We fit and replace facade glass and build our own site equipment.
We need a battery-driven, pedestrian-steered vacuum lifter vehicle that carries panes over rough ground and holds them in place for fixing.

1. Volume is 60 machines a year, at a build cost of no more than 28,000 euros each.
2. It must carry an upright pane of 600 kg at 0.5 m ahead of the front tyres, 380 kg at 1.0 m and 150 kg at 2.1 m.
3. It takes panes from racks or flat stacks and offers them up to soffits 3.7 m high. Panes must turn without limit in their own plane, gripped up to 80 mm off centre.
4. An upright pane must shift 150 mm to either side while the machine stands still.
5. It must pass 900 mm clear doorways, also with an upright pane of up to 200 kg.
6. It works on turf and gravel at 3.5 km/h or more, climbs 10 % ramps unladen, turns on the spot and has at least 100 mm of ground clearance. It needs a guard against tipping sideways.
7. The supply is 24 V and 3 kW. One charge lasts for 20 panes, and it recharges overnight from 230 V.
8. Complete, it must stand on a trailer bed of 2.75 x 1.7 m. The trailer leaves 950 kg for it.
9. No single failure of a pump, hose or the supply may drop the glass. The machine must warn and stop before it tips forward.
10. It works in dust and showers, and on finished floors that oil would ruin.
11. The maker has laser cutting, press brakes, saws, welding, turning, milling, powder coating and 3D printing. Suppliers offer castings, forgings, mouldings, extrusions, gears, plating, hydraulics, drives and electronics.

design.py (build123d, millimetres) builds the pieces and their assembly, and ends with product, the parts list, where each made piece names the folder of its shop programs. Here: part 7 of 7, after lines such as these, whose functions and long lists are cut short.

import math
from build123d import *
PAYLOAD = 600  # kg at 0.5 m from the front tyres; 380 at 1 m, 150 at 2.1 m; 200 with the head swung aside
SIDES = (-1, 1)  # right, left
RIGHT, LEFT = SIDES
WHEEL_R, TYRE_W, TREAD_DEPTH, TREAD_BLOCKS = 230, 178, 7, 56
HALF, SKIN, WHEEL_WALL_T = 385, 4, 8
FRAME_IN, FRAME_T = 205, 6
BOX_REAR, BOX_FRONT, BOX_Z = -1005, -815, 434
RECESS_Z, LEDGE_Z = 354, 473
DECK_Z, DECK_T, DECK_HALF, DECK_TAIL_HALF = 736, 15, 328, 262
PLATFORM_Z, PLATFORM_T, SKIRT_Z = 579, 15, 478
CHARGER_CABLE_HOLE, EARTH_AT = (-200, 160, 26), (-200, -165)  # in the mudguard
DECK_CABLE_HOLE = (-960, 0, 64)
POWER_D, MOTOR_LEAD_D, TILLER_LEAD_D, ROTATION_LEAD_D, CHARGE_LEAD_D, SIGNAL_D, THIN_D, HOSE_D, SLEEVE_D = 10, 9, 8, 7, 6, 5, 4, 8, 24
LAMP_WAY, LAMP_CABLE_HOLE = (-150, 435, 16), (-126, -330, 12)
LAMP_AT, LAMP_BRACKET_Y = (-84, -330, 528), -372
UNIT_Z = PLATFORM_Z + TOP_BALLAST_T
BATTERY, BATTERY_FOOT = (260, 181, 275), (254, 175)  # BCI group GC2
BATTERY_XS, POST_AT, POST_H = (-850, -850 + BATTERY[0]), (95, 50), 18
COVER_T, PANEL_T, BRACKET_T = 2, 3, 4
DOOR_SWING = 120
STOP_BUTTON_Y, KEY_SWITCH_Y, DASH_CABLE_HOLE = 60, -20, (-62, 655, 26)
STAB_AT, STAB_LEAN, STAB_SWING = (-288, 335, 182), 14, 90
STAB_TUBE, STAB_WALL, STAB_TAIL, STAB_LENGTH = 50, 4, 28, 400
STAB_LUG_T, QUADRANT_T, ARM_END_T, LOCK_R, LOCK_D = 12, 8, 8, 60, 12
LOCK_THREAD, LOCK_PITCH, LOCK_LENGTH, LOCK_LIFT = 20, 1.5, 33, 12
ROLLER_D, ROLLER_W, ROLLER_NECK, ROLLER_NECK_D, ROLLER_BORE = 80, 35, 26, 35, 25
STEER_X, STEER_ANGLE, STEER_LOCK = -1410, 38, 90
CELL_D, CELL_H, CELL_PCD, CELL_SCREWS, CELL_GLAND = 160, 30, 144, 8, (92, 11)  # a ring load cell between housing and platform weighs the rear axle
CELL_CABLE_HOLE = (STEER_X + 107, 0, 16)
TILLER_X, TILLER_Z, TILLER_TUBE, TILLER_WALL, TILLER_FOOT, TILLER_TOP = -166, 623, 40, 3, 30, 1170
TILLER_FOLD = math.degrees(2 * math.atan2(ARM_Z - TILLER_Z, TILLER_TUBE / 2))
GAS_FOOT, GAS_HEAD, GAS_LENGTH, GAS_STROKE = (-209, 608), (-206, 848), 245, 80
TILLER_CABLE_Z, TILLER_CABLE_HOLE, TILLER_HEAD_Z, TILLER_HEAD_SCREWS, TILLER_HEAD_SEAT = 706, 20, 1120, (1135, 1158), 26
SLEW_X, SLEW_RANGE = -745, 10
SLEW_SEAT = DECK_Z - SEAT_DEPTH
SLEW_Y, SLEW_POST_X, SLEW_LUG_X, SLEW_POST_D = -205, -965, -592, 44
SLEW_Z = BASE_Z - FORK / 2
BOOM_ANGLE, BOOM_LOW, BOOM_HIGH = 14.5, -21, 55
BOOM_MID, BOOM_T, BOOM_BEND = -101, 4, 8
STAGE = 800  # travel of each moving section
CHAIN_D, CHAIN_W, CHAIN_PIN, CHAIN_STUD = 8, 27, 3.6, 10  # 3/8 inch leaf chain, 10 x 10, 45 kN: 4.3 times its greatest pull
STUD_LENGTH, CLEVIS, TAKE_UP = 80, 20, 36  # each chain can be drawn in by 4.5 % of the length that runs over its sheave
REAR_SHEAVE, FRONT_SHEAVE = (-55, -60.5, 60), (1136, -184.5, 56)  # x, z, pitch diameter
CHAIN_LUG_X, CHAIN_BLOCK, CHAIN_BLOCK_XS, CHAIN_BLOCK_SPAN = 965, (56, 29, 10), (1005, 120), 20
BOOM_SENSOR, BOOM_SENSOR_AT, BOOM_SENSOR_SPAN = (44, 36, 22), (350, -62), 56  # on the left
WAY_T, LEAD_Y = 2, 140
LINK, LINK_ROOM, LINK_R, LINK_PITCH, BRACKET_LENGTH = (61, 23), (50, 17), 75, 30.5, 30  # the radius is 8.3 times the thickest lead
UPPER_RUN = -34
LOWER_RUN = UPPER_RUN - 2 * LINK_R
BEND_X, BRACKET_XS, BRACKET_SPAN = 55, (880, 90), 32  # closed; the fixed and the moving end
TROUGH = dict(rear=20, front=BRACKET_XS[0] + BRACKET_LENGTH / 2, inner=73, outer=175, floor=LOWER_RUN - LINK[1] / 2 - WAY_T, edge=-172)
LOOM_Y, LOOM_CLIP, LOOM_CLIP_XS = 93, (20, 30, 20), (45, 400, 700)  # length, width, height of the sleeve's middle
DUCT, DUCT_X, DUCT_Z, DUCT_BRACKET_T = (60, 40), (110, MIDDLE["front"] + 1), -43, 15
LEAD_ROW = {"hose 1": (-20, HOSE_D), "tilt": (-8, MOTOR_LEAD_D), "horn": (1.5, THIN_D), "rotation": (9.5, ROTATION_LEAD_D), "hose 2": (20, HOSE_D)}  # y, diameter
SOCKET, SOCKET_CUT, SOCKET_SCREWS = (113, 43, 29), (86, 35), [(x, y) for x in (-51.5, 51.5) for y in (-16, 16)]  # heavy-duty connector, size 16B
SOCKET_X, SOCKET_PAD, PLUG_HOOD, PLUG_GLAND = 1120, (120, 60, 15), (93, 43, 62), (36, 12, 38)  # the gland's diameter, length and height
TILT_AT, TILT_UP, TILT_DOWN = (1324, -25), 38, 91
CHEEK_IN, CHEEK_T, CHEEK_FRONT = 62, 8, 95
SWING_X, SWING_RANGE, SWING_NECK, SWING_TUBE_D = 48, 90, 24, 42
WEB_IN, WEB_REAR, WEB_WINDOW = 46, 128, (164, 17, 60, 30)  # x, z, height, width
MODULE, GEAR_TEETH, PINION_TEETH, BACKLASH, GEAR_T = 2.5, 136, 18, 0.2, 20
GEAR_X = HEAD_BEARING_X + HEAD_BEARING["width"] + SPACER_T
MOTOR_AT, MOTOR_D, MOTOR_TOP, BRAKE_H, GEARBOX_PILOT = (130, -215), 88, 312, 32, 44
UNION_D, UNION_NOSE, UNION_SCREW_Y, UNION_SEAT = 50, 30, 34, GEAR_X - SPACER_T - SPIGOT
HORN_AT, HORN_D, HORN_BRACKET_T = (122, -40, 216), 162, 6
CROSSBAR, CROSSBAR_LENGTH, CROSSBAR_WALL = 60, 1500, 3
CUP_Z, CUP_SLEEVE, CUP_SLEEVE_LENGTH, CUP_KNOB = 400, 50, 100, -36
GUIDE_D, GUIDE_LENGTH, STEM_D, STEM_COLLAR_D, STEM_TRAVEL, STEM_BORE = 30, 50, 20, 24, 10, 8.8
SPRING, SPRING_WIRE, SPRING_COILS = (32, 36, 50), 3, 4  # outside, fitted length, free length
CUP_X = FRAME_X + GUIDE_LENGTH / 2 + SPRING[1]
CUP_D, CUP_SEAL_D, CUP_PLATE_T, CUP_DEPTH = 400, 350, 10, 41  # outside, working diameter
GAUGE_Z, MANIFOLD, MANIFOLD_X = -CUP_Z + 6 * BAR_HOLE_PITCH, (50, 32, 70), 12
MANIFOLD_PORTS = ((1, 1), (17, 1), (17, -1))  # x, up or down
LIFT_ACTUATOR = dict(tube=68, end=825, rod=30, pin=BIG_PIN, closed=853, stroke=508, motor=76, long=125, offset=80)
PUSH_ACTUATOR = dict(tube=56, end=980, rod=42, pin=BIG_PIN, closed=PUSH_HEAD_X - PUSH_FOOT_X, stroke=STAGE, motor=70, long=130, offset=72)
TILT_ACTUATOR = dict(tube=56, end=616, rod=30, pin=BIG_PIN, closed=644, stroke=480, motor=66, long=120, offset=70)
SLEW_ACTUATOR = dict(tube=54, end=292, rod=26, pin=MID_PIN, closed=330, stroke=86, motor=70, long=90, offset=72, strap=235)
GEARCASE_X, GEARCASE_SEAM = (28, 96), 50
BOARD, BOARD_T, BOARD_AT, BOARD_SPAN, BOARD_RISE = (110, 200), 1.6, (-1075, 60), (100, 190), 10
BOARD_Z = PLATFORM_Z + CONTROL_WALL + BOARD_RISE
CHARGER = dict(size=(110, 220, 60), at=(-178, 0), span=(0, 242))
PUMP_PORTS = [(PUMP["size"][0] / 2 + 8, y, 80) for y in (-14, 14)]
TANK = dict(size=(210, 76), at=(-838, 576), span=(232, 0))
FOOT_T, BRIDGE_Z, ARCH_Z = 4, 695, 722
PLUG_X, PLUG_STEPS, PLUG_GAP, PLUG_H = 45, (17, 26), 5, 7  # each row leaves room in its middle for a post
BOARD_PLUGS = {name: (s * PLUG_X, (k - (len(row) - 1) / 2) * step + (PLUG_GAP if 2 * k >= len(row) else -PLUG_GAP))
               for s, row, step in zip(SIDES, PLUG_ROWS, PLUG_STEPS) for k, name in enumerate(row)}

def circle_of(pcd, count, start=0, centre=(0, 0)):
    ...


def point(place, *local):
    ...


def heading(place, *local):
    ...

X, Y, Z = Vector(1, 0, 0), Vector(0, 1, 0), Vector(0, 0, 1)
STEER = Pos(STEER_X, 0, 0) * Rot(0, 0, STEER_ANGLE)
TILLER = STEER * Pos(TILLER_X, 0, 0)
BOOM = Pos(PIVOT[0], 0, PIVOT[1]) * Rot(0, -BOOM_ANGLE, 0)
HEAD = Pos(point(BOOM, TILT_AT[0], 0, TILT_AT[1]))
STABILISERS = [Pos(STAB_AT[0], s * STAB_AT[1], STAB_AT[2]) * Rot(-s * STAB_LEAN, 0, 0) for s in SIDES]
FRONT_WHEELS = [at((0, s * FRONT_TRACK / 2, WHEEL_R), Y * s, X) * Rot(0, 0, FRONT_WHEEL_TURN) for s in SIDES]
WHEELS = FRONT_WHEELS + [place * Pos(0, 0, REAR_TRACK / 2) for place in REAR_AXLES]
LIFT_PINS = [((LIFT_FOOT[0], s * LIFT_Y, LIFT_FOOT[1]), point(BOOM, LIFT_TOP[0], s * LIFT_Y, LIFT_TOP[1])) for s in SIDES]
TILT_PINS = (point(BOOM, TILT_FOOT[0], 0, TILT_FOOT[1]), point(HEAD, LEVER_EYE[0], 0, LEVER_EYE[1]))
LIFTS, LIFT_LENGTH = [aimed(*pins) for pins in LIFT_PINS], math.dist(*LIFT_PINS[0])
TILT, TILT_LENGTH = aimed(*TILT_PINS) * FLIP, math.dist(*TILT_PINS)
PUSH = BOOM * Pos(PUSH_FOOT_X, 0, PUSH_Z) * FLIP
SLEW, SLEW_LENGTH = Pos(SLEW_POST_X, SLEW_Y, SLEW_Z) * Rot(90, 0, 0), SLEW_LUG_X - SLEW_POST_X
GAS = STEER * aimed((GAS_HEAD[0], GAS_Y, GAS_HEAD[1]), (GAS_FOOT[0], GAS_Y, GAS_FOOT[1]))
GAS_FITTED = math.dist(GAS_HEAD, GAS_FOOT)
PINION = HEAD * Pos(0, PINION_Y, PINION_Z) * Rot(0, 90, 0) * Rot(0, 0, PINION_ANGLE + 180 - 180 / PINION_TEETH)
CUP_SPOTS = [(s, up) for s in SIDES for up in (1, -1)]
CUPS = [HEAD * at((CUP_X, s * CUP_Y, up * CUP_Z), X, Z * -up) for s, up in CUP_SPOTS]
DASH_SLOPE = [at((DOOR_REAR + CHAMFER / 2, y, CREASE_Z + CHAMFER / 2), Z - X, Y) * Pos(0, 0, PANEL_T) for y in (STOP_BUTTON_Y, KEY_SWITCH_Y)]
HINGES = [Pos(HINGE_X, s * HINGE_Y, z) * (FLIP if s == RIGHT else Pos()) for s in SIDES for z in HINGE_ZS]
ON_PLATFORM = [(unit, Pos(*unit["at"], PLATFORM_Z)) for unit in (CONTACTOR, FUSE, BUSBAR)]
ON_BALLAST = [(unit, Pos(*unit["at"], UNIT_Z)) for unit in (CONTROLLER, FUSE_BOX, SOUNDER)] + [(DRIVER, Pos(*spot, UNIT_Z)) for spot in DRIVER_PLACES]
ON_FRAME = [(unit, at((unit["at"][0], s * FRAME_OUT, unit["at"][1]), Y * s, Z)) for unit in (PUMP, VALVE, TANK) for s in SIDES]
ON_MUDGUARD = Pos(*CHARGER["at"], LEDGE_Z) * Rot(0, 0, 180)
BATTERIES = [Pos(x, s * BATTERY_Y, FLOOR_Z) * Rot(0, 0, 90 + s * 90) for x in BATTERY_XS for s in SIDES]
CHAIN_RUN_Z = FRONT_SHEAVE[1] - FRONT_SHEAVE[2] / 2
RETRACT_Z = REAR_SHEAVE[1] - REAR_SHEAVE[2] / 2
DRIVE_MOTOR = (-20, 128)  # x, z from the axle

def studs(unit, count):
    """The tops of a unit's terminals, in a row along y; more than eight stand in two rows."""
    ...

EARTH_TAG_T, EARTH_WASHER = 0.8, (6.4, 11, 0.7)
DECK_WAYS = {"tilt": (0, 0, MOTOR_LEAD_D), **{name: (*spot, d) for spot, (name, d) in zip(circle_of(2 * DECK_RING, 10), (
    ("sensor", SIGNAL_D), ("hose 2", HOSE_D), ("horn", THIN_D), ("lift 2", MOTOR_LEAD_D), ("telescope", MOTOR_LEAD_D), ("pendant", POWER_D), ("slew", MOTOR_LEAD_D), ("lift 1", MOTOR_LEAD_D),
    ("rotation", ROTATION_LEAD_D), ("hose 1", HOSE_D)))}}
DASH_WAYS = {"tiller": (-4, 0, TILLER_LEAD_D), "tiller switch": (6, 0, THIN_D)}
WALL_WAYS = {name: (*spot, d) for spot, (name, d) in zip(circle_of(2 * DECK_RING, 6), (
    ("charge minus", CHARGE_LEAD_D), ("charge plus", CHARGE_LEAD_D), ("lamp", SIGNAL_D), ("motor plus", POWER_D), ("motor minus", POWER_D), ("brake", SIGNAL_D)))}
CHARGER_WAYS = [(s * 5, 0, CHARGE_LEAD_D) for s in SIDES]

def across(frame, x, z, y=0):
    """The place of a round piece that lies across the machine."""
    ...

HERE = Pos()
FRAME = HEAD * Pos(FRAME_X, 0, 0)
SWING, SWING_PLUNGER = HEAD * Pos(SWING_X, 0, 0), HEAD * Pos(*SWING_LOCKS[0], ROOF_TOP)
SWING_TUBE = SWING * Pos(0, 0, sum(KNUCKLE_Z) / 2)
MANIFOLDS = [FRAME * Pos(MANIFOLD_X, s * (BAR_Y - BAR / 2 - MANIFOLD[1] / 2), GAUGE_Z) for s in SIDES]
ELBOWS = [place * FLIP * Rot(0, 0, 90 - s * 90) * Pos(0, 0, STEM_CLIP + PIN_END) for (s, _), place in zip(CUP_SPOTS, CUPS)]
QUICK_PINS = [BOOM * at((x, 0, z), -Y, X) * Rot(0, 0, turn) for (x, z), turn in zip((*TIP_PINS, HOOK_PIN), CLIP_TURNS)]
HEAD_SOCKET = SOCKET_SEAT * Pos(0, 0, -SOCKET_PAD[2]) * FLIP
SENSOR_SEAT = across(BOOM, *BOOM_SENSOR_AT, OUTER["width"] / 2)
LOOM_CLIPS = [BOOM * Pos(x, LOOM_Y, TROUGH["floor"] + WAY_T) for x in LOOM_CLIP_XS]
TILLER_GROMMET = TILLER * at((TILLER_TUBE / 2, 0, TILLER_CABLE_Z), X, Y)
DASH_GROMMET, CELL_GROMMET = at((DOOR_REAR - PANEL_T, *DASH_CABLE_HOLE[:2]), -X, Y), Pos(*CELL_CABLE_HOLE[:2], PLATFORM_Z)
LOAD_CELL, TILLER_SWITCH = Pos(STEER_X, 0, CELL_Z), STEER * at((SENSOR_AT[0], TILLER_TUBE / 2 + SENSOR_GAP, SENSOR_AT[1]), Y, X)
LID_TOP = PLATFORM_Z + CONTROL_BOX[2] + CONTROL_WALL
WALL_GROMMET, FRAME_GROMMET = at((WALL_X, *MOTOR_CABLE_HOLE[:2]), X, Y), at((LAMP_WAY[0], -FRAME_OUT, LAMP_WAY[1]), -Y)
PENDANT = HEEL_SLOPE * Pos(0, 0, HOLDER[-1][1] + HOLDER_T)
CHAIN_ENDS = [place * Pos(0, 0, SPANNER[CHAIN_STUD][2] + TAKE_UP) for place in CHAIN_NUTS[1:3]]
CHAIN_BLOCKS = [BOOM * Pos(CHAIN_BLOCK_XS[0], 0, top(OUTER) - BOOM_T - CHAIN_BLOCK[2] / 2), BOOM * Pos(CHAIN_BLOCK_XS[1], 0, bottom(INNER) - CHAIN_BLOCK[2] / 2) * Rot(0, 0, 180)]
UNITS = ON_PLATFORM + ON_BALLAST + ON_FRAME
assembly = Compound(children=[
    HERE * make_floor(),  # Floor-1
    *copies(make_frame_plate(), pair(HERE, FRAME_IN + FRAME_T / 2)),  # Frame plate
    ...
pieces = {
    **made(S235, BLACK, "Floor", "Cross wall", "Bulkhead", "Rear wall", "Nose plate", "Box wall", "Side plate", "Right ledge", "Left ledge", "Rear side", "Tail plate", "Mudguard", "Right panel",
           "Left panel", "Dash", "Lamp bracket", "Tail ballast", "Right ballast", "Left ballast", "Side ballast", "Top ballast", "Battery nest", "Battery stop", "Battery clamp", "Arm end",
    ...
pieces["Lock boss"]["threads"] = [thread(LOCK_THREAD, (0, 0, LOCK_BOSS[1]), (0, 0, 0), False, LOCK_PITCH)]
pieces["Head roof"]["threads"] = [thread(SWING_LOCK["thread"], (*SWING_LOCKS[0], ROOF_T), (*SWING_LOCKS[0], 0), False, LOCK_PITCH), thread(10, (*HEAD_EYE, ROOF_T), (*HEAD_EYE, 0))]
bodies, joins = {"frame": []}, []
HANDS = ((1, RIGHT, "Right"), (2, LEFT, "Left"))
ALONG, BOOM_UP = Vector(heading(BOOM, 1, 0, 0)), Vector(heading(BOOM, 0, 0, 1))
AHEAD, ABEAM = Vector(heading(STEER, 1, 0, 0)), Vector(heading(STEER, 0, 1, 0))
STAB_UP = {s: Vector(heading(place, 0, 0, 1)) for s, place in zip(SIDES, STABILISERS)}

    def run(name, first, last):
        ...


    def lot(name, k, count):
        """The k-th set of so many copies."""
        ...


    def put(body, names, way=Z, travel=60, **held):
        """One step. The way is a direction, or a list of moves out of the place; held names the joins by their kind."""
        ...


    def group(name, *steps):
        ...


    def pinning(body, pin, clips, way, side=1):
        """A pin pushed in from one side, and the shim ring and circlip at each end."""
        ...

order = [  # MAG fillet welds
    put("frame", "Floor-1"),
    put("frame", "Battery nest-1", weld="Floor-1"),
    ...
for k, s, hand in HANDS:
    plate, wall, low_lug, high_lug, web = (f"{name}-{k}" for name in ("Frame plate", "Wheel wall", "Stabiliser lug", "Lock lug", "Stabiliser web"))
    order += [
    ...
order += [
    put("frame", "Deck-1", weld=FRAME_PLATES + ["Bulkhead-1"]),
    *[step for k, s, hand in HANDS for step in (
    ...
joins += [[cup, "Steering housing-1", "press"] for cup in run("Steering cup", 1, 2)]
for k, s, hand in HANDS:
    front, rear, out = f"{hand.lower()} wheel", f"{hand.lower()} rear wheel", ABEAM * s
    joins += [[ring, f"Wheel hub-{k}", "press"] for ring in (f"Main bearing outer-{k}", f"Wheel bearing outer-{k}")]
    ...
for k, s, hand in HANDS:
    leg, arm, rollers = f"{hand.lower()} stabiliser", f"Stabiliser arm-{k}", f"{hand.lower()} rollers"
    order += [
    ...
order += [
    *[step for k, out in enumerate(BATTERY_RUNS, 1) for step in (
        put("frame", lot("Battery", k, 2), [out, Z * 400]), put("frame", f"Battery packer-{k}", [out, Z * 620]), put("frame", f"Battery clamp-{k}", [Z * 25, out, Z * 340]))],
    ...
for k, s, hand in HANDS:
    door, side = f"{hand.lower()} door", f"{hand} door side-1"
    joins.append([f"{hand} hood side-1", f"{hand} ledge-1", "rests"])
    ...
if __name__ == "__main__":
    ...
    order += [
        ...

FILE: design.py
        group("hub", put("rotor", "Hub plate-1"), put("rotor", "Centre sleeve-1", X, weld="Hub plate-1"), put("rotor", "Bar nut-3", Z, weld="Centre sleeve-1"),
              put("rotor", "Bar nut-4", -Z, weld="Centre sleeve-1")),
        put(None, "@hub", X),
        put("rotor", run("Hub bolt", 1, 4), X, 80),
        put("rotor", "Crossbar-1", -Y, 900),
        *pinning("rotor", "Crossbar pin-1", run("Crossbar clip", 1, 2), Z),
        put("rotor", "Eye bolt-1", Z, 30),
        group("crossbar clamp", put("rotor", "Crossbar bolt-1"), put("rotor", "Jam nut-1", Z, 25)),
        put(None, "@crossbar clamp", -Z, 30),
    ]
    joins += [["Pendant-1", "Pendant holder-1", "magnet"], ["Duct bracket-1", "Tip cheek-2", "weld"]]
    for k, s, hand in HANDS:
        order += [
            group(f"{hand.lower()} cup bar", put("rotor", f"Bar sleeve-{k}"), put("rotor", [f"Bar nut-{k}", f"Plunger nut-{k}"], weld=f"Bar sleeve-{k}"),
                  *[put("rotor", bar, Z * up, weld=f"Bar sleeve-{k}") for bar, up in zip(lot("Cup bar", k, 2), (1, -1))]),
            put(None, f"@{hand.lower()} cup bar", Y * s, 330),
            put("rotor", f"Crossbar plug-{k}", Y * s, 30, press="Crossbar-1"),
            put("rotor", f"End stop-{k}", -Z, 20),
            put("rotor", [f"Bar plunger body-{k}", f"Bar plunger pin-{k}"], Z, 35),  # with knob slackened and plunger pulled, bars and cups slide to other holes; fixed here
            put("rotor", f"Bar knob-{k}", Z, 25),
            put("rotor", f"Gauge guard-{k}", Y * s),
            put("rotor", f"Manifold-{k}", Y * -s),
            put("rotor", lot("Manifold screw", k, 2), Y * s),
            put("rotor", [f"Vacuum gauge-{k}", f"Gauge dial-{k}"], -X, 20),
        ]
    for k, (s, up) in enumerate(CUP_SPOTS, 1):
        cup = f"cup {k}"
        order += [
            group(f"cup holder {k}", put("rotor", f"Cup sleeve-{k}"), put("rotor", f"Stem guide-{k}", Y * s, weld=f"Cup sleeve-{k}"),
                  put("rotor", [f"Cup nut-{k}", f"Plunger nut-{k + 2}"], Y * -s, weld=f"Cup sleeve-{k}")),
            put(None, f"@cup holder {k}", Z * up, 120),
            put("rotor", f"Bar plug-{k}", Z * up, 30, press=f"Cup bar-{k}"),
            put("rotor", [f"Cup plunger body-{k}", f"Cup plunger pin-{k}"], Y * -s, 35),
            put("rotor", f"Cup knob-{k}", Y * -s, 25),
            group(cup, put(cup, f"Cup stem-{k}"), put(cup, f"Stem seal-{k}", X, 12), put(cup, [f"Cup plate-{k}", f"Cup pad-{k}"], X, 30), put(cup, lot("Cup screw", k, 4), -X, 25)),
            put("rotor", f"Cup spring-{k}", X),
            put(None, f"@{cup}", X, 110),
            put(cup, f"Stem clip-{k}", -X, 12),
            put("rotor", f"Guide screw-{k}", Z * up, 15),
            put(cup, f"Cup cover-{k}", X, 60),  # pulled off by hand before work; fixed here
            put(cup, f"Hose elbow-{k}", -X, 15),
        ]

    # ------------------------------------------------------------ cables, hoses and chains

    def cable(d, finish, *stations):
        """Each station is (body, point) or (body, point, direction); without a direction the cable runs on smoothly."""
        spots, marks = [Vector(station[1]) for station in stations], []
        for k, (body, _, *way) in enumerate(stations):
            legs = [(b - a).normalized() for a, b in zip(spots[max(k - 1, 0):k + 1], spots[max(k, 1):k + 2])]
            marks.append([body, tuple(spots[k]), tuple(Vector(way[0] if way else sum(legs, Vector())).normalized())])
        return {"d": d, "finish": finish, "through": marks}

    def on(body, place, *marks):
        """Stations in a place's own coordinates: (x, y, z), or (x, y, z, direction)."""
        return [(body, point(place, *mark[:3]), *[heading(place, *way) for way in mark[3:]]) for mark in marks]

    def fixed(*marks):
        return on("frame", HERE, *marks)

    def terminals(box, place, count):
        return [point(place, *stud) for stud in studs(box, count)]

    def through(body, grommet, panel, way, sense):
        """Straight through a grommet: out of its collar (1) or into it (-1)."""
        return on(body, grommet, *[(*way[:2], z, Z * sense) for z in (-panel - 4, 4)[::sense]])

    def rising(start, sense=1):
        """Up from a terminal (1) or down to it (-1); a lead of the logic board passes the lid."""
        return fixed(*[(*spot, Z * sense) for spot in [start, *([(*start[:2], LID_TOP + 4)] if start in PLUG.values() else [])][::sense]])

    def jumper(d, finish, start, end, rise=ARCH_Z):
        """A lead that arches from one terminal to another."""
        return cable(d, finish, *rising(start), *fixed(((start[0] + end[0]) / 2, (start[1] + end[1]) / 2, rise, (end[0] - start[0], end[1] - start[1], 0))), *rising(end, -1))

    def leaving(start, y):
        """From a terminal toward the platform's front edge."""
        return [*rising(start), *fixed((start[0] + 42, (3 * start[1] + y) / 4, max(start[2] + 36, BRIDGE_Z - 25)))]

    def to_deck(start, name):
        """From a terminal up through the deck's grommet."""
        dx, dy, _ = DECK_WAYS[name]
        return [*(rising(start) if start in PLUG.values() else [*leaving(start, dy), *fixed((BOX_REAR - 5 + dx, dy, BRIDGE_Z - 20, X))]), *through_deck(name)]

    def through_deck(name):
        return through("frame", Pos(*DECK_CABLE_HOLE[:2], DECK_Z), DECK_T, DECK_WAYS[name], 1)

    def through_dash(name):
        """From the logic board out to the steering."""
        y = DASH_CABLE_HOLE[0] + DASH_WAYS[name][0]
        return [*rising(PLUG[name]), *fixed((-1165, y, BRIDGE_Z - 10, -X)), *through("frame", DASH_GROMMET, PANEL_T, DASH_WAYS[name], 1)]

    def loom(clips, y=0, z=0):
        """From the deck, in a bow that is long enough for the whole lift, to so many of the trough's clips; y and z from the sleeve's middle."""
        return [*on("column", HERE, (-985 - z, 75 + y, 860), (-1045 - z, 175 + y, 990), (-1030 - z, 125 + y, 1135 + z)),
                *[station for place in LOOM_CLIPS[:clips] for station in on("boom", place, (0, y, LOOM_CLIP[2] + z, X))]]

    def up_the_boom(name):
        """From the deck along the trough, back through the energy chain, and forward through the duct to the socket at the tip."""
        (lane, _), (y, z) = LEAD_ROW[name], LOOM_WAYS[name]
        lead_y, front, (turn_x, turn_z) = LEAD_Y + lane, TROUGH["front"], LOOM_END
        apart = Vector(0, lead_y - LOOM_Y - y, LOWER_RUN - turn_z - z)
        return [*loom(len(LOOM_CLIPS), y, z),
                *on("boom", BOOM, (turn_x, LOOM_Y + y, turn_z + z, X), (front, LOOM_Y + y, turn_z + z, X), (front + apart.length / 2, lead_y - apart.Y / 2, LOWER_RUN - apart.Z / 2, apart),
                    (front, lead_y, LOWER_RUN, -X), (front - BRACKET_LENGTH, lead_y, LOWER_RUN, -X)),
                *on("middle", BOOM, (BEND_X, lead_y, LOWER_RUN, -X), *[(BEND_X - LINK_R * math.sin(a), lead_y, UPPER_RUN - LINK_R - LINK_R * math.cos(a), (-math.cos(a), 0, math.sin(a)))
                                                                       for a in (k * math.pi / 4 for k in range(1, 5))]),
                *on("inner", BOOM, (DUCT_X[0], lead_y, UPPER_RUN, X), (SOCKET_X - 110, lead_y, UPPER_RUN, X)),
                *on("inner", BOOM, (SOCKET_X + MODULE_XS[name] - 36, LEAD_Y + lane / 2, UPPER_RUN + 2, X)),
                *on("inner", HEAD_SOCKET, *[(MODULE_XS[name], -lane / 4, z, Z) for z in (-SOCKET_PAD[2] - 1, -12)])]

    def from_plug(y, z):
        return on("inner", HEAD_SOCKET, (PLUG_HOOD[0] / 2 + PLUG_GLAND[1], y, SOCKET[2] + PLUG_GLAND[2] + z, X))

    def to_head(y, z, x, high):
        """From the plug, in a hanging loop that is long enough for the whole tilt and swing, to the window in the head's left web."""
        return [*from_plug(y, z), *on("inner", BOOM, (1232 - z, 138 - y, -192 - z), (1285, 134 - y, -240 - z, X), (1370, 130 - y, -228 - z)),
                *on("head", HEAD, (x - 8, 125 - y, high - 70, Z), (x, 75, high, -Y), (x, WEB_IN, high, -Y))]

    def forward(start, name):
        """From a terminal over the batteries and through the cross wall."""
        y = sum(WALL_WAYS[name][:2]) * 1.5
        return [*leaving(start, y), *fixed((-930, y, 620), (-780, y, 458, X), (-400, y, 458, X)), *through("frame", WALL_GROMMET, SKIN, WALL_WAYS[name], 1)]

    RED_LEAD, BLACK_LEAD, RED_HOSE, BLUE_HOSE, CHAIN = "#b0141a rubber", "black rubber", "#d8283c plastic", "#1c2f78 plastic", "blackened steel"
    SWITCHED, FUSED, MINUS, TRACTION, FUSES, (ALARM,) = (terminals(*UNITS[k], count) for k, count in enumerate((3, 2, 4, 5, 12, 1)))
    DRIVERS = [terminals(*unit, 5) for unit in ON_BALLAST[3:]]  # plus, first motor, second motor, control, minus
    POWER_IN, BATTERY_IN, CHARGE_IN, CONTROL_OUT = FUSES[1:5]
    PUMP_FEEDS, KEY_PLUGS, MINUS_IN, DRIVER_FEEDS = FUSES[:6:5], FUSES[6:8], FUSES[8], FUSES[9:]
    CHARGE_MINUS, CHARGE_PLUS, EARTH_STUD = terminals(CHARGER, ON_MUDGUARD, 3)
    PLUG = {name: (BOARD_AT[0] + x, BOARD_AT[1] + y, BOARD_Z + BOARD_T + PLUG_H) for name, (x, y) in BOARD_PLUGS.items()}
    POSTS = [sorted(point(place, s * POST_AT[0], s * POST_AT[1], BATTERY[2] + POST_H + 5) for s in SIDES) for place in BATTERIES]  # rear, front
    STOP_BACK, KEY_BACK = point(DASH_SLOPE[0], 0, 0, -45), [point(DASH_SLOPE[1], s * 4, 0, -45) for s in SIDES]
    INWARD, LOOM_END = X - Z, (860, -122)
    LOOM_WAYS = dict(zip(("hose 1", "tilt", "horn", "hose 2", "rotation"), circle_of(14, 5, 200)), sensor=(0, 0))
    MODULE_XS = {"tilt": -26, "rotation": -5, "horn": 7, "hose 1": 27, "hose 2": 27}
    PENDANT_LOOP = [*fixed((-1000, 70, 800, (-0.3, 1, -0.1)), (-1070, 185, 785, -X), (-1135, 135, 860, (-0.3, -0.6, 1))), *on("column", HERE, (-1155, 35, 1120, (-0.1, -0.35, 1)))]
    MOTOR_BOX = (DRIVE_MOTOR[0] - 84, WHEEL_R + DRIVE_MOTOR[1])

    # Rails: 24 V from four 6 V 220 Ah batteries in series, through the isolator and its 160 A fuse. Power rail, 125 A: behind the line contactor,
    #   on 25 mm2; each motor driver behind an 80 A fuse, on 10 mm2. Control rail, 4 A: a 10 A fuse and a relay that the key switch closes feed
    #   the logic board, which makes 5 V at 0.15 A and fuses each branch. The stop buttons lie in the contactor's coil circuit: they drop the
    #   power rail, so that all brakes close, and take the supply from the release valves.
    # Pump rails, 2 x 3.3 A: each pump has a 7.5 A fuse of its own ahead of the key. In its valve block two contacts side by side start it:
    #   the switch that senses the tank's vacuum, behind the check valve, and the pump relay. Neither key, stop button nor logic board can stop a pump.
    # Traction motor, 150 A peak, and its brake: traction controller, two 25 mm2 leads and a two-core cable through the cross wall.
    # Lift actuators, 28 A each: driver 1. Telescope, 33 A, and slew, 12 A: driver 2. Tilt, 27 A: driver 3. Each has one cable with two
    #   4 mm2 cores and the cores of its pulse sensor and end switches, through the deck's grommet.
    # Rotation, 12 A, and its spring brake, 0.5 A: driver 3 and its brake output, on two 1.5 mm2 and two 0.5 mm2 cores.
    #   Tilt, rotation, horn and both hoses run through the energy chain, and part at the connector on the tip.
    # Grip and release, 0.4 A a circuit: the grip valve is bistable, and keeps its state without power. The release feed takes its plus through the
    #   pendant's two release buttons in series, and its minus from the logic board: no single fault lets go. While it is on, the grip valve
    #   shuts off the tank, the blow-off valve turns the pump's suction to air and its exhaust to the cups, and the pump relay runs the pump:
    #   0.5 bar opens the holding valves and frees the glass. If a hose fails, the holding valve on its cup bar shuts and the cups keep their vacuum.
    # Horn, lamp and contactor coil: low-side outputs of the logic board. Drivers and traction controller: its serial bus.
    # Boom sensor, 5 V 30 mA: on the same bus, by a four-core cable from driver 3's control terminal. It gives the boom's angle to the horizon.
    # Load cell, 4 to 20 mA: an input of the logic board. From the boom's angle and the pulses of telescope and tilt the board works out which
    #   moves shorten the reach. Under 800 N on the rear wheels the horn sounds and only these go on, at creep speed: drawing in, lowering while
    #   the cups lie below the boom pin, raising while they lie above it. Under 700 N, with the lift's current 10 % over the load chart's, or with
    #   a sensor's lead broken, raising stops at every angle, so that too heavy a pane stays where it is. With glass on the cups, travel is ramped
    #   and held to creep speed.
    # Tiller head, tiller switch and pendant: fed with 24 V, inputs of the logic board. With the tiller upright or right down, traction stops
    #   and the brake closes. The vacuum switches' alarm contacts close two more inputs to minus.
    # Back-up alarm: sounds from its own cell if the supply or the controller's pulses stop while glass is held.
    # Charger, 25 A: through a 30 A fuse and to the busbar. Its earth is bonded to bare metal by a serrated washer, screw and weld nut of its own.
    cables = [
        *[cable(POWER_D, BLACK_LEAD, ("frame", a), ("frame", b)) for a, b in ((POSTS[0][1], POSTS[2][0]), (POSTS[2][1], POSTS[3][1]), (POSTS[3][0], POSTS[1][1]))],
        cable(POWER_D, RED_LEAD, *leaving(FUSED[1], -125), *fixed((-985, -140, 580), (*POSTS[0][0], X))),
        cable(POWER_D, BLACK_LEAD, *fixed((*MINUS[0], Z), (-1040, 195, BRIDGE_Z - 30), (-985, 140, 580), (*POSTS[1][0], X))),
        jumper(POWER_D, RED_LEAD, FUSED[0], SWITCHED[2], ARCH_Z - 20),
        jumper(POWER_D, RED_LEAD, SWITCHED[0], TRACTION[0], ARCH_Z + 4),
        jumper(POWER_D, BLACK_LEAD, TRACTION[4], MINUS[1]),
        jumper(POWER_D, RED_LEAD, SWITCHED[0], POWER_IN, ARCH_Z + 4),
        jumper(6, RED_LEAD, FUSED[0], BATTERY_IN, ARCH_Z - 10),
        jumper(6, BLACK_LEAD, MINUS_IN, MINUS[3]),
        *[jumper(6, RED_LEAD, feed, driver[0], ARCH_Z - 24 + 12 * k) for k, (feed, driver) in enumerate(zip(DRIVER_FEEDS, DRIVERS))],
        *[jumper(6, BLACK_LEAD, driver[4], MINUS[2], ARCH_Z - 20) for driver in DRIVERS],
        *[jumper(SIGNAL_D, BLACK_LEAD, PLUG[f"driver {k}"], driver[3], BRIDGE_Z) for k, driver in enumerate(DRIVERS, 1)],
        jumper(SIGNAL_D, BLACK_LEAD, PLUG["traction"], TRACTION[3], ARCH_Z - 10),
        jumper(SIGNAL_D, BLACK_LEAD, PLUG["contactor"], SWITCHED[1], ARCH_Z - 10),
        jumper(SIGNAL_D, BLACK_LEAD, PLUG["sounder"], ALARM),
        jumper(SIGNAL_D, RED_LEAD, CONTROL_OUT, PLUG["supply"], ARCH_Z - 15),  # two cores
        *[cable(THIN_D, RED_LEAD, *fixed((*back, INWARD), (-1268, back[1], 680, X), (-1244, plug[1], 696, X), (*plug, -Z))) for back, plug in zip(KEY_BACK, KEY_PLUGS)],
        cable(SIGNAL_D, RED_LEAD, *fixed((*STOP_BACK, INWARD), (-1262, STOP_BACK[1] - 4, 676, X), (-1160, STOP_BACK[1] - 4, 690, X)), *rising(PLUG["stop"], -1)),  # two cores
        cable(THIN_D, BLACK_LEAD, *on("frame", LOAD_CELL, (CELL_GLAND[0], 0, CELL_GLAND[1], X)), *through("frame", CELL_GROMMET, PLATFORM_T, (0, 0), 1),
              *fixed((*CELL_CABLE_HOLE[:2], UNIT_Z + 4, Z), (-1275, 52, 668, X), (-1160, 52, 682, X)), *rising(PLUG["load cell"], -1)),
        *[cable(POWER_D, finish, *forward(stud, name), *fixed((MOTOR_BOX[0], y, MOTOR_BOX[1], X)))
          for finish, stud, name, y in ((RED_LEAD, TRACTION[1], "motor plus", 39), (BLACK_LEAD, TRACTION[2], "motor minus", 71))],
        cable(SIGNAL_D, BLACK_LEAD, *forward(TRACTION[3], "brake"), *fixed((-150, 120, 390), (DRIVE_MOTOR[0] - 52, 165, MOTOR_BOX[1], X))),
        cable(SIGNAL_D, BLACK_LEAD, *forward(PLUG["lamp"], "lamp"), *through("frame", FRAME_GROMMET, FRAME_T, (0, 0), 1),
              *through("frame", Pos(*LAMP_CABLE_HOLE[:2], LEDGE_Z), SKIN, (0, 0), 1), *fixed((LAMP_AT[0] - 22, LAMP_AT[1], LAMP_AT[2] + 38, Z))),
        *[cable(CHARGE_LEAD_D, finish, *forward(start, name), *fixed((-200 + way[0], 100, 430, Y)), *through("frame", Pos(*CHARGER_CABLE_HOLE[:2], LEDGE_Z), SKIN, way, 1),
                *fixed((-208, 150, 545), (stud[0], (stud[1] + 140) / 2, 580, -Y), (*stud, -Z)))
          for finish, start, name, way, stud in zip((BLACK_LEAD, RED_LEAD), (MINUS[0], CHARGE_IN), ("charge minus", "charge plus"), CHARGER_WAYS, (CHARGE_MINUS, CHARGE_PLUS))],
        cable(THIN_D, "#8cb41e rubber", *fixed((*EARTH_STUD, Z), (-195, -115, 562), (-160, -160, 510), (EARTH_AT[0] + 16, EARTH_AT[1], LEDGE_Z + EARTH_WASHER[2] + 2.3, -X))),
        cable(TILLER_LEAD_D, BLACK_LEAD, *through_dash("tiller"), *fixed((-1382, -76, 680), (-1388, -110, 722), (-1372, -95, 760), (-1372, -40, 750), (-1390, 5, 712)),  # a turn of slack for lock and fold
              *on("steering", STEER, (-40, 30, 690), (-85, 4, 702)), *through("tiller", TILLER_GROMMET, TILLER_WALL, (0, 0), -1), *on("tiller", TILLER, (-7, 0, TILLER_CABLE_Z + 9), (-12.5, 0, TILLER_CABLE_Z + 34, Z), (-4, 9, TILLER_HEAD_Z, Z), (-4, 9, TILLER_TOP, Z))),
        cable(THIN_D, BLACK_LEAD, *through_dash("tiller switch"), *fixed((-1372, -44, 672), (-1366, 10, 684)), *on("steering", STEER, (10, 55, 680), (-60, 60, 672), (-130, 42, 664)), *on("steering", TILLER_SWITCH, (12, 0, 20, -X))),
        cable(POWER_D, BLACK_LEAD, *to_deck(PLUG["pendant"], "pendant"), *PENDANT_LOOP, *on("boom", PENDANT, (-50, 0, 12, X))),
        cable(POWER_D + 4, BLACK_LEAD, *PENDANT_LOOP),  # its sleeve
        cable(MOTOR_LEAD_D, BLACK_LEAD, *to_deck(DRIVERS[1][2], "slew"), *fixed((-992, -50, 800), (-1040, -120, 812), (-1072, -190, 782), (-1045, -255, 762)),
              *on("slew case", SLEW, (-35, -25, 70), (GEARCASE_X[0] - 18, 0, SLEW_ACTUATOR["offset"], X))),
        cable(MOTOR_LEAD_D, BLACK_LEAD, *to_deck(DRIVERS[1][1], "telescope"), *on("column", HERE, (-1010, 55, 830), (-1045, 50, 905), (-1030, -20, 900), (-1015, -95, 895), (-1035, -110, 965), (-1040, -40, 1000)),  # a loop for the whole lift
              *on("push case", PUSH, (-45, 0, PUSH_ACTUATOR["offset"], X), (GEARCASE_X[0] - 18, 0, PUSH_ACTUATOR["offset"], X))),
        cable(SLEEVE_D, BLACK_LEAD, *fixed((*DECK_CABLE_HOLE[:2], DECK_Z + 3, Z)), *loom(len(LOOM_CLIPS)), *on("boom", BOOM, (LOOM_END[0], LOOM_Y, LOOM_END[1], X))),  # the loom's sleeve
        cable(SIGNAL_D, BLACK_LEAD, *to_deck(DRIVERS[2][3], "sensor"), *loom(1), *on("boom", BOOM, (285, LOOM_Y, TROUGH["floor"] + WAY_T + LOOM_CLIP[2], X)),
              *on("boom", SENSOR_SEAT, (0, BOOM_SENSOR[1] / 2 + 14, BOOM_SENSOR[2] / 2, -Y))),
        *[cable(LEAD_ROW[name][1], BLACK_LEAD, *to_deck(start, name), *up_the_boom(name)) for name, start in (("tilt", DRIVERS[2][1]), ("rotation", DRIVERS[2][2]), ("horn", PLUG["horn"]))],
        cable(MOTOR_LEAD_D, BLACK_LEAD, *from_plug(0, -10), *on("inner", BOOM, (1225, 118, -85, Z), (1175, 108, 10), (1085, 88, 95), (1015, 45, 120), (940, 32, 75), (890, 32, 46), (780, 30, 40)),
              *on("tilt case", TILT, (200, -20, 125), (50, 0, 158), (-25, 0, 115), (GEARCASE_X[0] - 18, 0, TILT_ACTUATOR["offset"], X))),
        cable(ROTATION_LEAD_D, BLACK_LEAD, *to_head(-10, -3, WEB_WINDOW[0] - 4, 34),
              *on("head", HEAD, (WEB_WINDOW[0] - 4, -WEB_IN - CHEEK_T, 34, -Y), (110, -98, 42), (48, -112, 100), (55, -160, 290), (100, -200, 350), (*MOTOR_AT, MOTOR_TOP, -Z))),
        cable(THIN_D, BLACK_LEAD, *to_head(10, -3, WEB_WINDOW[0] + 6, 34)[:-2], *on("head", HEAD, (150, 105, 90), (118, 85, 195), (HORN_AT[0] - 14, HORN_AT[1] + HORN_D / 2, HORN_AT[2], -Y))),
        cable(CHAIN_D, CHAIN, *on("boom", CHAIN_ENDS[0], (0, 0, CLEVIS, Z)),  # both leaf chains are 27 wide and drawn round
              *on("middle", BOOM, (FRONT_SHEAVE[0], 0, CHAIN_RUN_Z, X), (FRONT_SHEAVE[0] + FRONT_SHEAVE[2] / 2, 0, FRONT_SHEAVE[1], Z), (FRONT_SHEAVE[0], 0, CHAIN_RUN_Z + FRONT_SHEAVE[2], -X)),
              *on("inner", CHAIN_BLOCKS[1], (-CHAIN_BLOCK[0] / 2, 0, 0, X))),
        cable(CHAIN_D, CHAIN, *on("boom", CHAIN_BLOCKS[0], (-CHAIN_BLOCK[0] / 2, 0, 0, -X)),
              *on("middle", BOOM, (REAR_SHEAVE[0], 0, RETRACT_Z + REAR_SHEAVE[2], -X), (REAR_SHEAVE[0] - REAR_SHEAVE[2] / 2, 0, REAR_SHEAVE[1], -Z), (REAR_SHEAVE[0], 0, RETRACT_Z, X)),
              *on("inner", CHAIN_ENDS[1], (0, 0, CLEVIS, -Z))),
    ]
    for k, s, hand in HANDS:
        hose, out, pump, tank = (BLUE_HOSE, RED_HOSE)[k - 1], Y * s, ON_FRAME[k - 1][1], ON_FRAME[k + 3][1]
        to_boom, signals, pump_in, pump_out, *pump_hoses, to_tank = sorted(terminals(*ON_FRAME[k + 1], 7))
        lower_cup, upper_cup = (2, 3) if s == RIGHT else (4, 1)
        feed, across_bar, down = (point(MANIFOLDS[k - 1], x, 0, up * (MANIFOLD[2] / 2 + 10)) for x, up in MANIFOLD_PORTS)
        inlet = {cup: on(f"cup {cup}", ELBOWS[cup - 1], (23.5, 0, 15, -X)) for cup in (lower_cup, upper_cup)}
        over_end = [(40, -515, 250), (40, -515, CUP_Z + 40), (5, -535, CUP_Z + 125, -X)]
        cables += [
            cable(MOTOR_LEAD_D, BLACK_LEAD, *to_deck(DRIVERS[0][k], f"lift {k}"), *on("column", HERE, (-975, s * 50, 860), (-1000, s * 120, 950)),
                  *on(f"{hand.lower()} lift case", LIFTS[k - 1], (GEARCASE_X[0] - 18, 0, LIFT_ACTUATOR["offset"], X))),
            cable(SIGNAL_D, RED_LEAD, *rising(PUMP_FEEDS[k - 1]), *fixed((-1130, s * 110, ARCH_Z - 6), (-1030, s * 295, 672), (-985, s * 322, 668, X), (*pump_in, -out))),
            cable(SIGNAL_D, BLACK_LEAD, *fixed((*pump_out, out), (-950, s * 340, 620, -Z), (-948, s * 335, 520, -Z), (*point(pump, -55, 0, 83), -out))),
            cable(SIGNAL_D, BLACK_LEAD, *rising(PLUG[f"valve {k}"]), *fixed((-1030, s * 200, 680, out), (-1022, s * 285, 680), (-992, s * 308, 680, X), (*signals, -out))),
            *[cable(HOSE_D, hose, *fixed((*start, Z), ((start[0] + end[0]) / 2, s * 316, 664), (*end, -out)))  # suction and blow-off
              for start, end in zip(sorted(point(pump, *port) for port in PUMP_PORTS), pump_hoses)],
            cable(HOSE_D, hose, *fixed((*to_tank, out), (-876, s * 338, 664), (*point(tank, 70, 0, TANK["size"][1] + 18), -out))),
            cable(HOSE_D, hose, *fixed((*to_boom, out), (-1008, s * 302, 690, -X), (-1038, s * 265, 700, -out), (-1035, s * 70, 690, -out), (-980, s * 10, 685, X)),
                  *through_deck(f"hose {k}"), *up_the_boom(f"hose {k}")),
            cable(HOSE_D, hose, *to_head(s * 5, 8, WEB_WINDOW[0] - s * 5, 4), *on("head", HEAD, (WEB_WINDOW[0] - s * 5, UNION_D / 2 - 1, 4, -Y))),
            cable(HOSE_D, hose, *on("rotor", HEAD, (GEAR_X + 13, s * 5, -12, -Z), (GEAR_X + 25, s * 8, -41)), *on("rotor", FRAME, (-15, s * 30, -62), (-22, s * 120, -50), (0, s * 400, -44, out)), ("rotor", feed, -Z)),
            cable(HOSE_D, hose, ("rotor", down, -Z), *on("rotor", FRAME, *([(x, y, -z, *way) for x, y, z, *way in over_end] if s == RIGHT else [(-5, 465, -235), (-70, 520, -300)])), *inlet[lower_cup]),
            cable(HOSE_D, hose, ("rotor", across_bar, Z), *on("rotor", FRAME, (30, s * 410, -48, -out), (30, -s * 390, -48, -out),
                                                         *([(-25, 450, -50), (-58, 470, 10), (-62, 520, 200)] if s == RIGHT else [(52, -470, -15), (50, -500, 70), *over_end])), *inlet[upper_cup]),
        ]

    # ------------------------------------------------------------ motion

    def hinge(name, on, where, axis, span=None, **more):
        return {"name": name, "type": "hinge", "on": on, "moves": more.pop("moves", name), "at": tuple(where), "axis": tuple(axis), **({"range": span} if span else {}), **more}

    def slide(name, on, where, axis, span, **more):
        return {**hinge(name, on, where, axis, span, **more), "type": "slide"}

    def ram(name, on, place, a, fitted, axis):
        """The two joints of an actuator that swings on its rear pin."""
        return [hinge(f"{name} case", on, place.position, axis),
                slide(f"{name} rod", f"{name} case", place.position, heading(place, 1, 0, 0), [a["closed"] - fitted, a["closed"] + a["stroke"] - fitted])]

    TILT_RANGE = [BOOM_ANGLE - TILT_DOWN, BOOM_ANGLE + TILT_UP]
    STEER_RANGE = [-STEER_LOCK - STEER_ANGLE, STEER_LOCK - STEER_ANGLE]
    joints = [
        hinge("steering", "frame", (STEER_X, 0, PLATFORM_Z), Z, STEER_RANGE),
        hinge("tiller", "steering", point(TILLER, 0, 0, TILLER_Z), -ABEAM, [0, TILLER_FOLD], holds_by=["Gas spring tube-1", "Gas spring rod-1"]),
        *ram("gas", "tiller", GAS, dict(closed=GAS_LENGTH - GAS_STROKE, stroke=GAS_STROKE), GAS_FITTED, ABEAM),
        hinge("slew", "frame", (SLEW_X, 0, SLEW_SEAT), Z, [-SLEW_RANGE, SLEW_RANGE], moves="column"),
        *ram("slew", "frame", SLEW, SLEW_ACTUATOR, SLEW_LENGTH, Z),
        hinge("lift", "column", BOOM.position, -Y, [BOOM_LOW - BOOM_ANGLE, BOOM_HIGH - BOOM_ANGLE], moves="boom"),
        slide("telescope", "boom", point(BOOM, 0, 0, BOOM_MID), ALONG, [0, STAGE], moves="middle"),
        slide("inner", "middle", point(BOOM, 0, 0, BOOM_MID), ALONG, [0, STAGE]),
        *ram("push", "boom", PUSH, PUSH_ACTUATOR, PUSH_ACTUATOR["closed"], Y),
        hinge("rear sheave", "middle", across(BOOM, *REAR_SHEAVE[:2]).position, Y),  # the chains turn both sheaves; they are left free here
        hinge("front sheave", "middle", across(BOOM, *FRONT_SHEAVE[:2]).position, Y),
        hinge("hook pin", "inner", QUICK_PINS[2].position, Y, slack=True),
        hinge("tilt", "inner", HEAD.position, -Y, TILT_RANGE, moves="knuckle"),
        slide("swing lock", "head", SWING_PLUNGER.position, Z, [0, LOCK_LIFT]),
        hinge("swing", "knuckle", SWING_TUBE.position, Z, [0, SWING_RANGE], moves="head", after={"swing lock": LOCK_LIFT}, holds_by=["Swing plunger pin-1", "Swing plate-1"]),
        *ram("tilt", "inner", TILT, TILT_ACTUATOR, TILT_LENGTH, Y),
        hinge("rotation", "head", point(HEAD, GEAR_X, 0, 0), X, moves="rotor"),
        hinge("pinion", "head", point(PINION, 0, 0, GEAR_X), X),
        *[slide(f"cup {k}", "rotor", place.position, X, [-STEM_TRAVEL, 0]) for k, place in enumerate(CUPS, 1)],
    ]
    stops = [
        {"joint": "steering", "at": STEER_RANGE[0], "between": ["Tiller fork-2", "Peg-6"]},
        {"joint": "steering", "at": STEER_RANGE[1], "between": ["Tiller fork-1", "Peg-5"]},
        *[{"joint": "tiller", "at": end, "between": ["Tiller tube-1", "Steering arm-1"]} for end in (0, TILLER_FOLD)],
        {"joint": "telescope", "at": 0, "between": ["Left nose-1", "Outer bottom-1"]},
        {"joint": "telescope", "at": STAGE, "between": ["Telescope rod-1", "Telescope actuator-1"]},
        {"joint": "inner", "at": 0, "between": ["Tip cheek-1", "Middle top-1"]},
        {"joint": "inner", "at": STAGE, "between": ["Stop block-1", "Stop screw-1"]},
        *[{"joint": "swing", "at": end, "between": ["Head roof-1", lever]} for end, lever in zip((0, SWING_RANGE), run("Lever", 1, 2))],
        *[{"joint": "swing lock", "at": end, "between": ["Swing plunger pin-1", "Swing plunger body-1"]} for end in (0, LOCK_LIFT)],
        *[{"joint": f"cup {k}", "at": end, "between": [f"{piece}-{k}", f"Stem guide-{k}"]} for k in range(1, 5) for end, piece in ((0, "Stem clip"), (-STEM_TRAVEL, "Cup stem"))],
    ]
    loops = [
        {"between": ["gas rod", "steering"], "at": point(GAS, GAS_FITTED, 0, 0), "axis": tuple(ABEAM)},
        {"between": ["slew rod", "column"], "at": (SLEW_LUG_X, SLEW_Y, SLEW_Z), "axis": tuple(Z)},
        {"between": ["push rod", "middle"], "at": point(PUSH, PUSH_ACTUATOR["closed"], 0, 0), "axis": tuple(Y)},
        {"between": ["tilt rod", "knuckle"], "at": TILT_PINS[1], "axis": tuple(Y)},
    ]
    for k, s, hand in HANDS:
        side, place = hand.lower(), STABILISERS[k - 1]
        joints += [
            hinge(f"{side} wheel", "frame", FRONT_WHEELS[k - 1].position, Y),
            hinge(f"{side} rear wheel", "steering", WHEELS[k + 1].position, ABEAM),
            hinge(f"{side} door", "frame", HINGES[2 * k - 1].position, Z * -s, [0, DOOR_SWING], holds_by=[f"Magnetic catch-{k}", f"{hand} door side-1"]),
            slide(f"{side} lock", "frame", point(place, -LOCK_R, 0, 0), STAB_UP[s], [0, LOCK_LIFT]),
            hinge(f"{side} stabiliser", "frame", place.position, STAB_UP[s] * -s, [0, STAB_SWING], after={f"{side} lock": LOCK_LIFT}, holds_by=[f"Plunger pin-{k}", f"Quadrant-{2 * k}"]),
            hinge(f"{side} rollers", f"{side} stabiliser", point(place, -STAB_LENGTH - ARM_END_T - ROLLER_NECK - ROLLER_W, 0, 0), X),
            *ram(f"{side} lift", "column", LIFTS[k - 1], LIFT_ACTUATOR, LIFT_LENGTH, Y),
        ]
        stops += [{"joint": f"{side} stabiliser", "at": end, "between": [f"Stabiliser arm-{k}", peg]} for end, peg in zip((STAB_SWING, 0), lot("Peg", k, 2))]
        stops += [{"joint": f"{side} lock", "at": end, "between": [f"Plunger pin-{k}", f"Plunger body-{k}"]} for end in (0, LOCK_LIFT)]
        stops += [{"joint": f"{side} door", "at": 0, "between": [f"{hand} door side-1", f"Magnetic catch-{k}"]}]
        loops += [{"between": [f"{side} lift rod", "boom"], "at": LIFT_PINS[k - 1][1], "axis": tuple(Y)}]

    product = {
        "name": "Glazing robot 600 kg, off-road",
        "yearly": 60,
        "pieces": pieces,
        "bodies": bodies,
        "joins": joins,
        "joints": joints,
        "stops": stops,
        "loops": loops,

        "couples": [
            {"follows": "inner", "drive": "telescope", "ratio": 1, "cable": True},
            {"follows": "pinion", "drive": "rotation", "ratio": -GEAR_TEETH / PINION_TEETH, "between": ["Pinion-1", "Ring gear-1"]},
        ],
        "rolls": {"along": tuple(X), "wheels": [["right wheel", "Tyre-1"], ["left wheel", "Tyre-2"]]},
        "springs": [{"copy": f"Cup spring-{k}", "from": ["rotor", point(place, 0, 0, -SPRING[1])], "to": [f"cup {k}", tuple(place.position)]} for k, place in enumerate(CUPS, 1)],
        "drives": [  # an actuator's torque changes with its arm; each is given with boom and head level
            *[{"joint": f"{hand.lower()} wheel", "by": ["Transaxle-1", f"Half shaft-{k}"], "rated": 125, "peak": 310, "speed": 300, "brake": True} for k, _, hand in HANDS],
            {"joint": "slew", "by": ["Slew actuator-1", "Slew rod-1"], "rated": 1000, "peak": 1200, "speed": 2.8, "brake": True},
            {"joint": "lift", "by": ["Lift actuator-1", "Lift rod-1"], "rated": 25000, "peak": 28000, "speed": 1.4, "brake": True},  # both actuators together
            {"joint": "telescope", "by": ["Telescope actuator-1", "Telescope rod-1"], "rated": 32000, "peak": 36000, "speed": 11, "brake": True},
            {"joint": "tilt", "by": ["Tilt actuator-1", "Tilt rod-1"], "rated": 7200, "peak": 8100, "speed": 2.2, "brake": True},
            {"joint": "rotation", "by": ["Gearmotor-1", "Gearmotor shaft-1"], "rated": 640, "peak": 950, "speed": 8.7, "brake": True},
        ],
        "tools": [{"on": "Crossbar-1", "at": point(HEAD, CUP_X + CUP_DEPTH, 0, 0), "payload_kg": PAYLOAD}],
        "carries": [{"on": run("Cup plate", 1, 4), "newtons": round(PAYLOAD * 9.81)}],
        "cables": cables,
        "order": order,
        "show": [
            {"move": {"steering": -STEER_ANGLE, "tiller": 40, "lift": -22, "tilt": -60}, "seconds": 1.2},
            {"move": {"lift": 0, "tilt": 0, "swing lock": LOCK_LIFT}, "seconds": 0.8},
            {"move": {"swing": SWING_RANGE}, "seconds": 0.8},
            {"move": {"roll": 500, "right rear wheel": 125, "left rear wheel": 125, "swing lock": 0}, "seconds": 1.2},
            {"move": {"swing lock": LOCK_LIFT}, "seconds": 0.2},
            {"move": {"swing": 0}, "seconds": 0.8},
            {"move": {"tiller": 0, "swing lock": 0, "lift": 30, "tilt": -30, "telescope": 600}, "seconds": 1.6},
            {"move": {"rotation": 90, "slew": 8}, "seconds": 1.2},
            {"move": {"slew": -6, "telescope": 750}, "seconds": 0.8},
        ],
        "spec": {"grams": 950000, "volts": 24, "watts": 3000, "size": [None, CROSSBAR_LENGTH + 20, None],
                 "work": [{"drive": "telescope", "by": "motor", "out": "inner", "travel": STAGE, "newtons": 10500, "rated": 32000}]},
    }
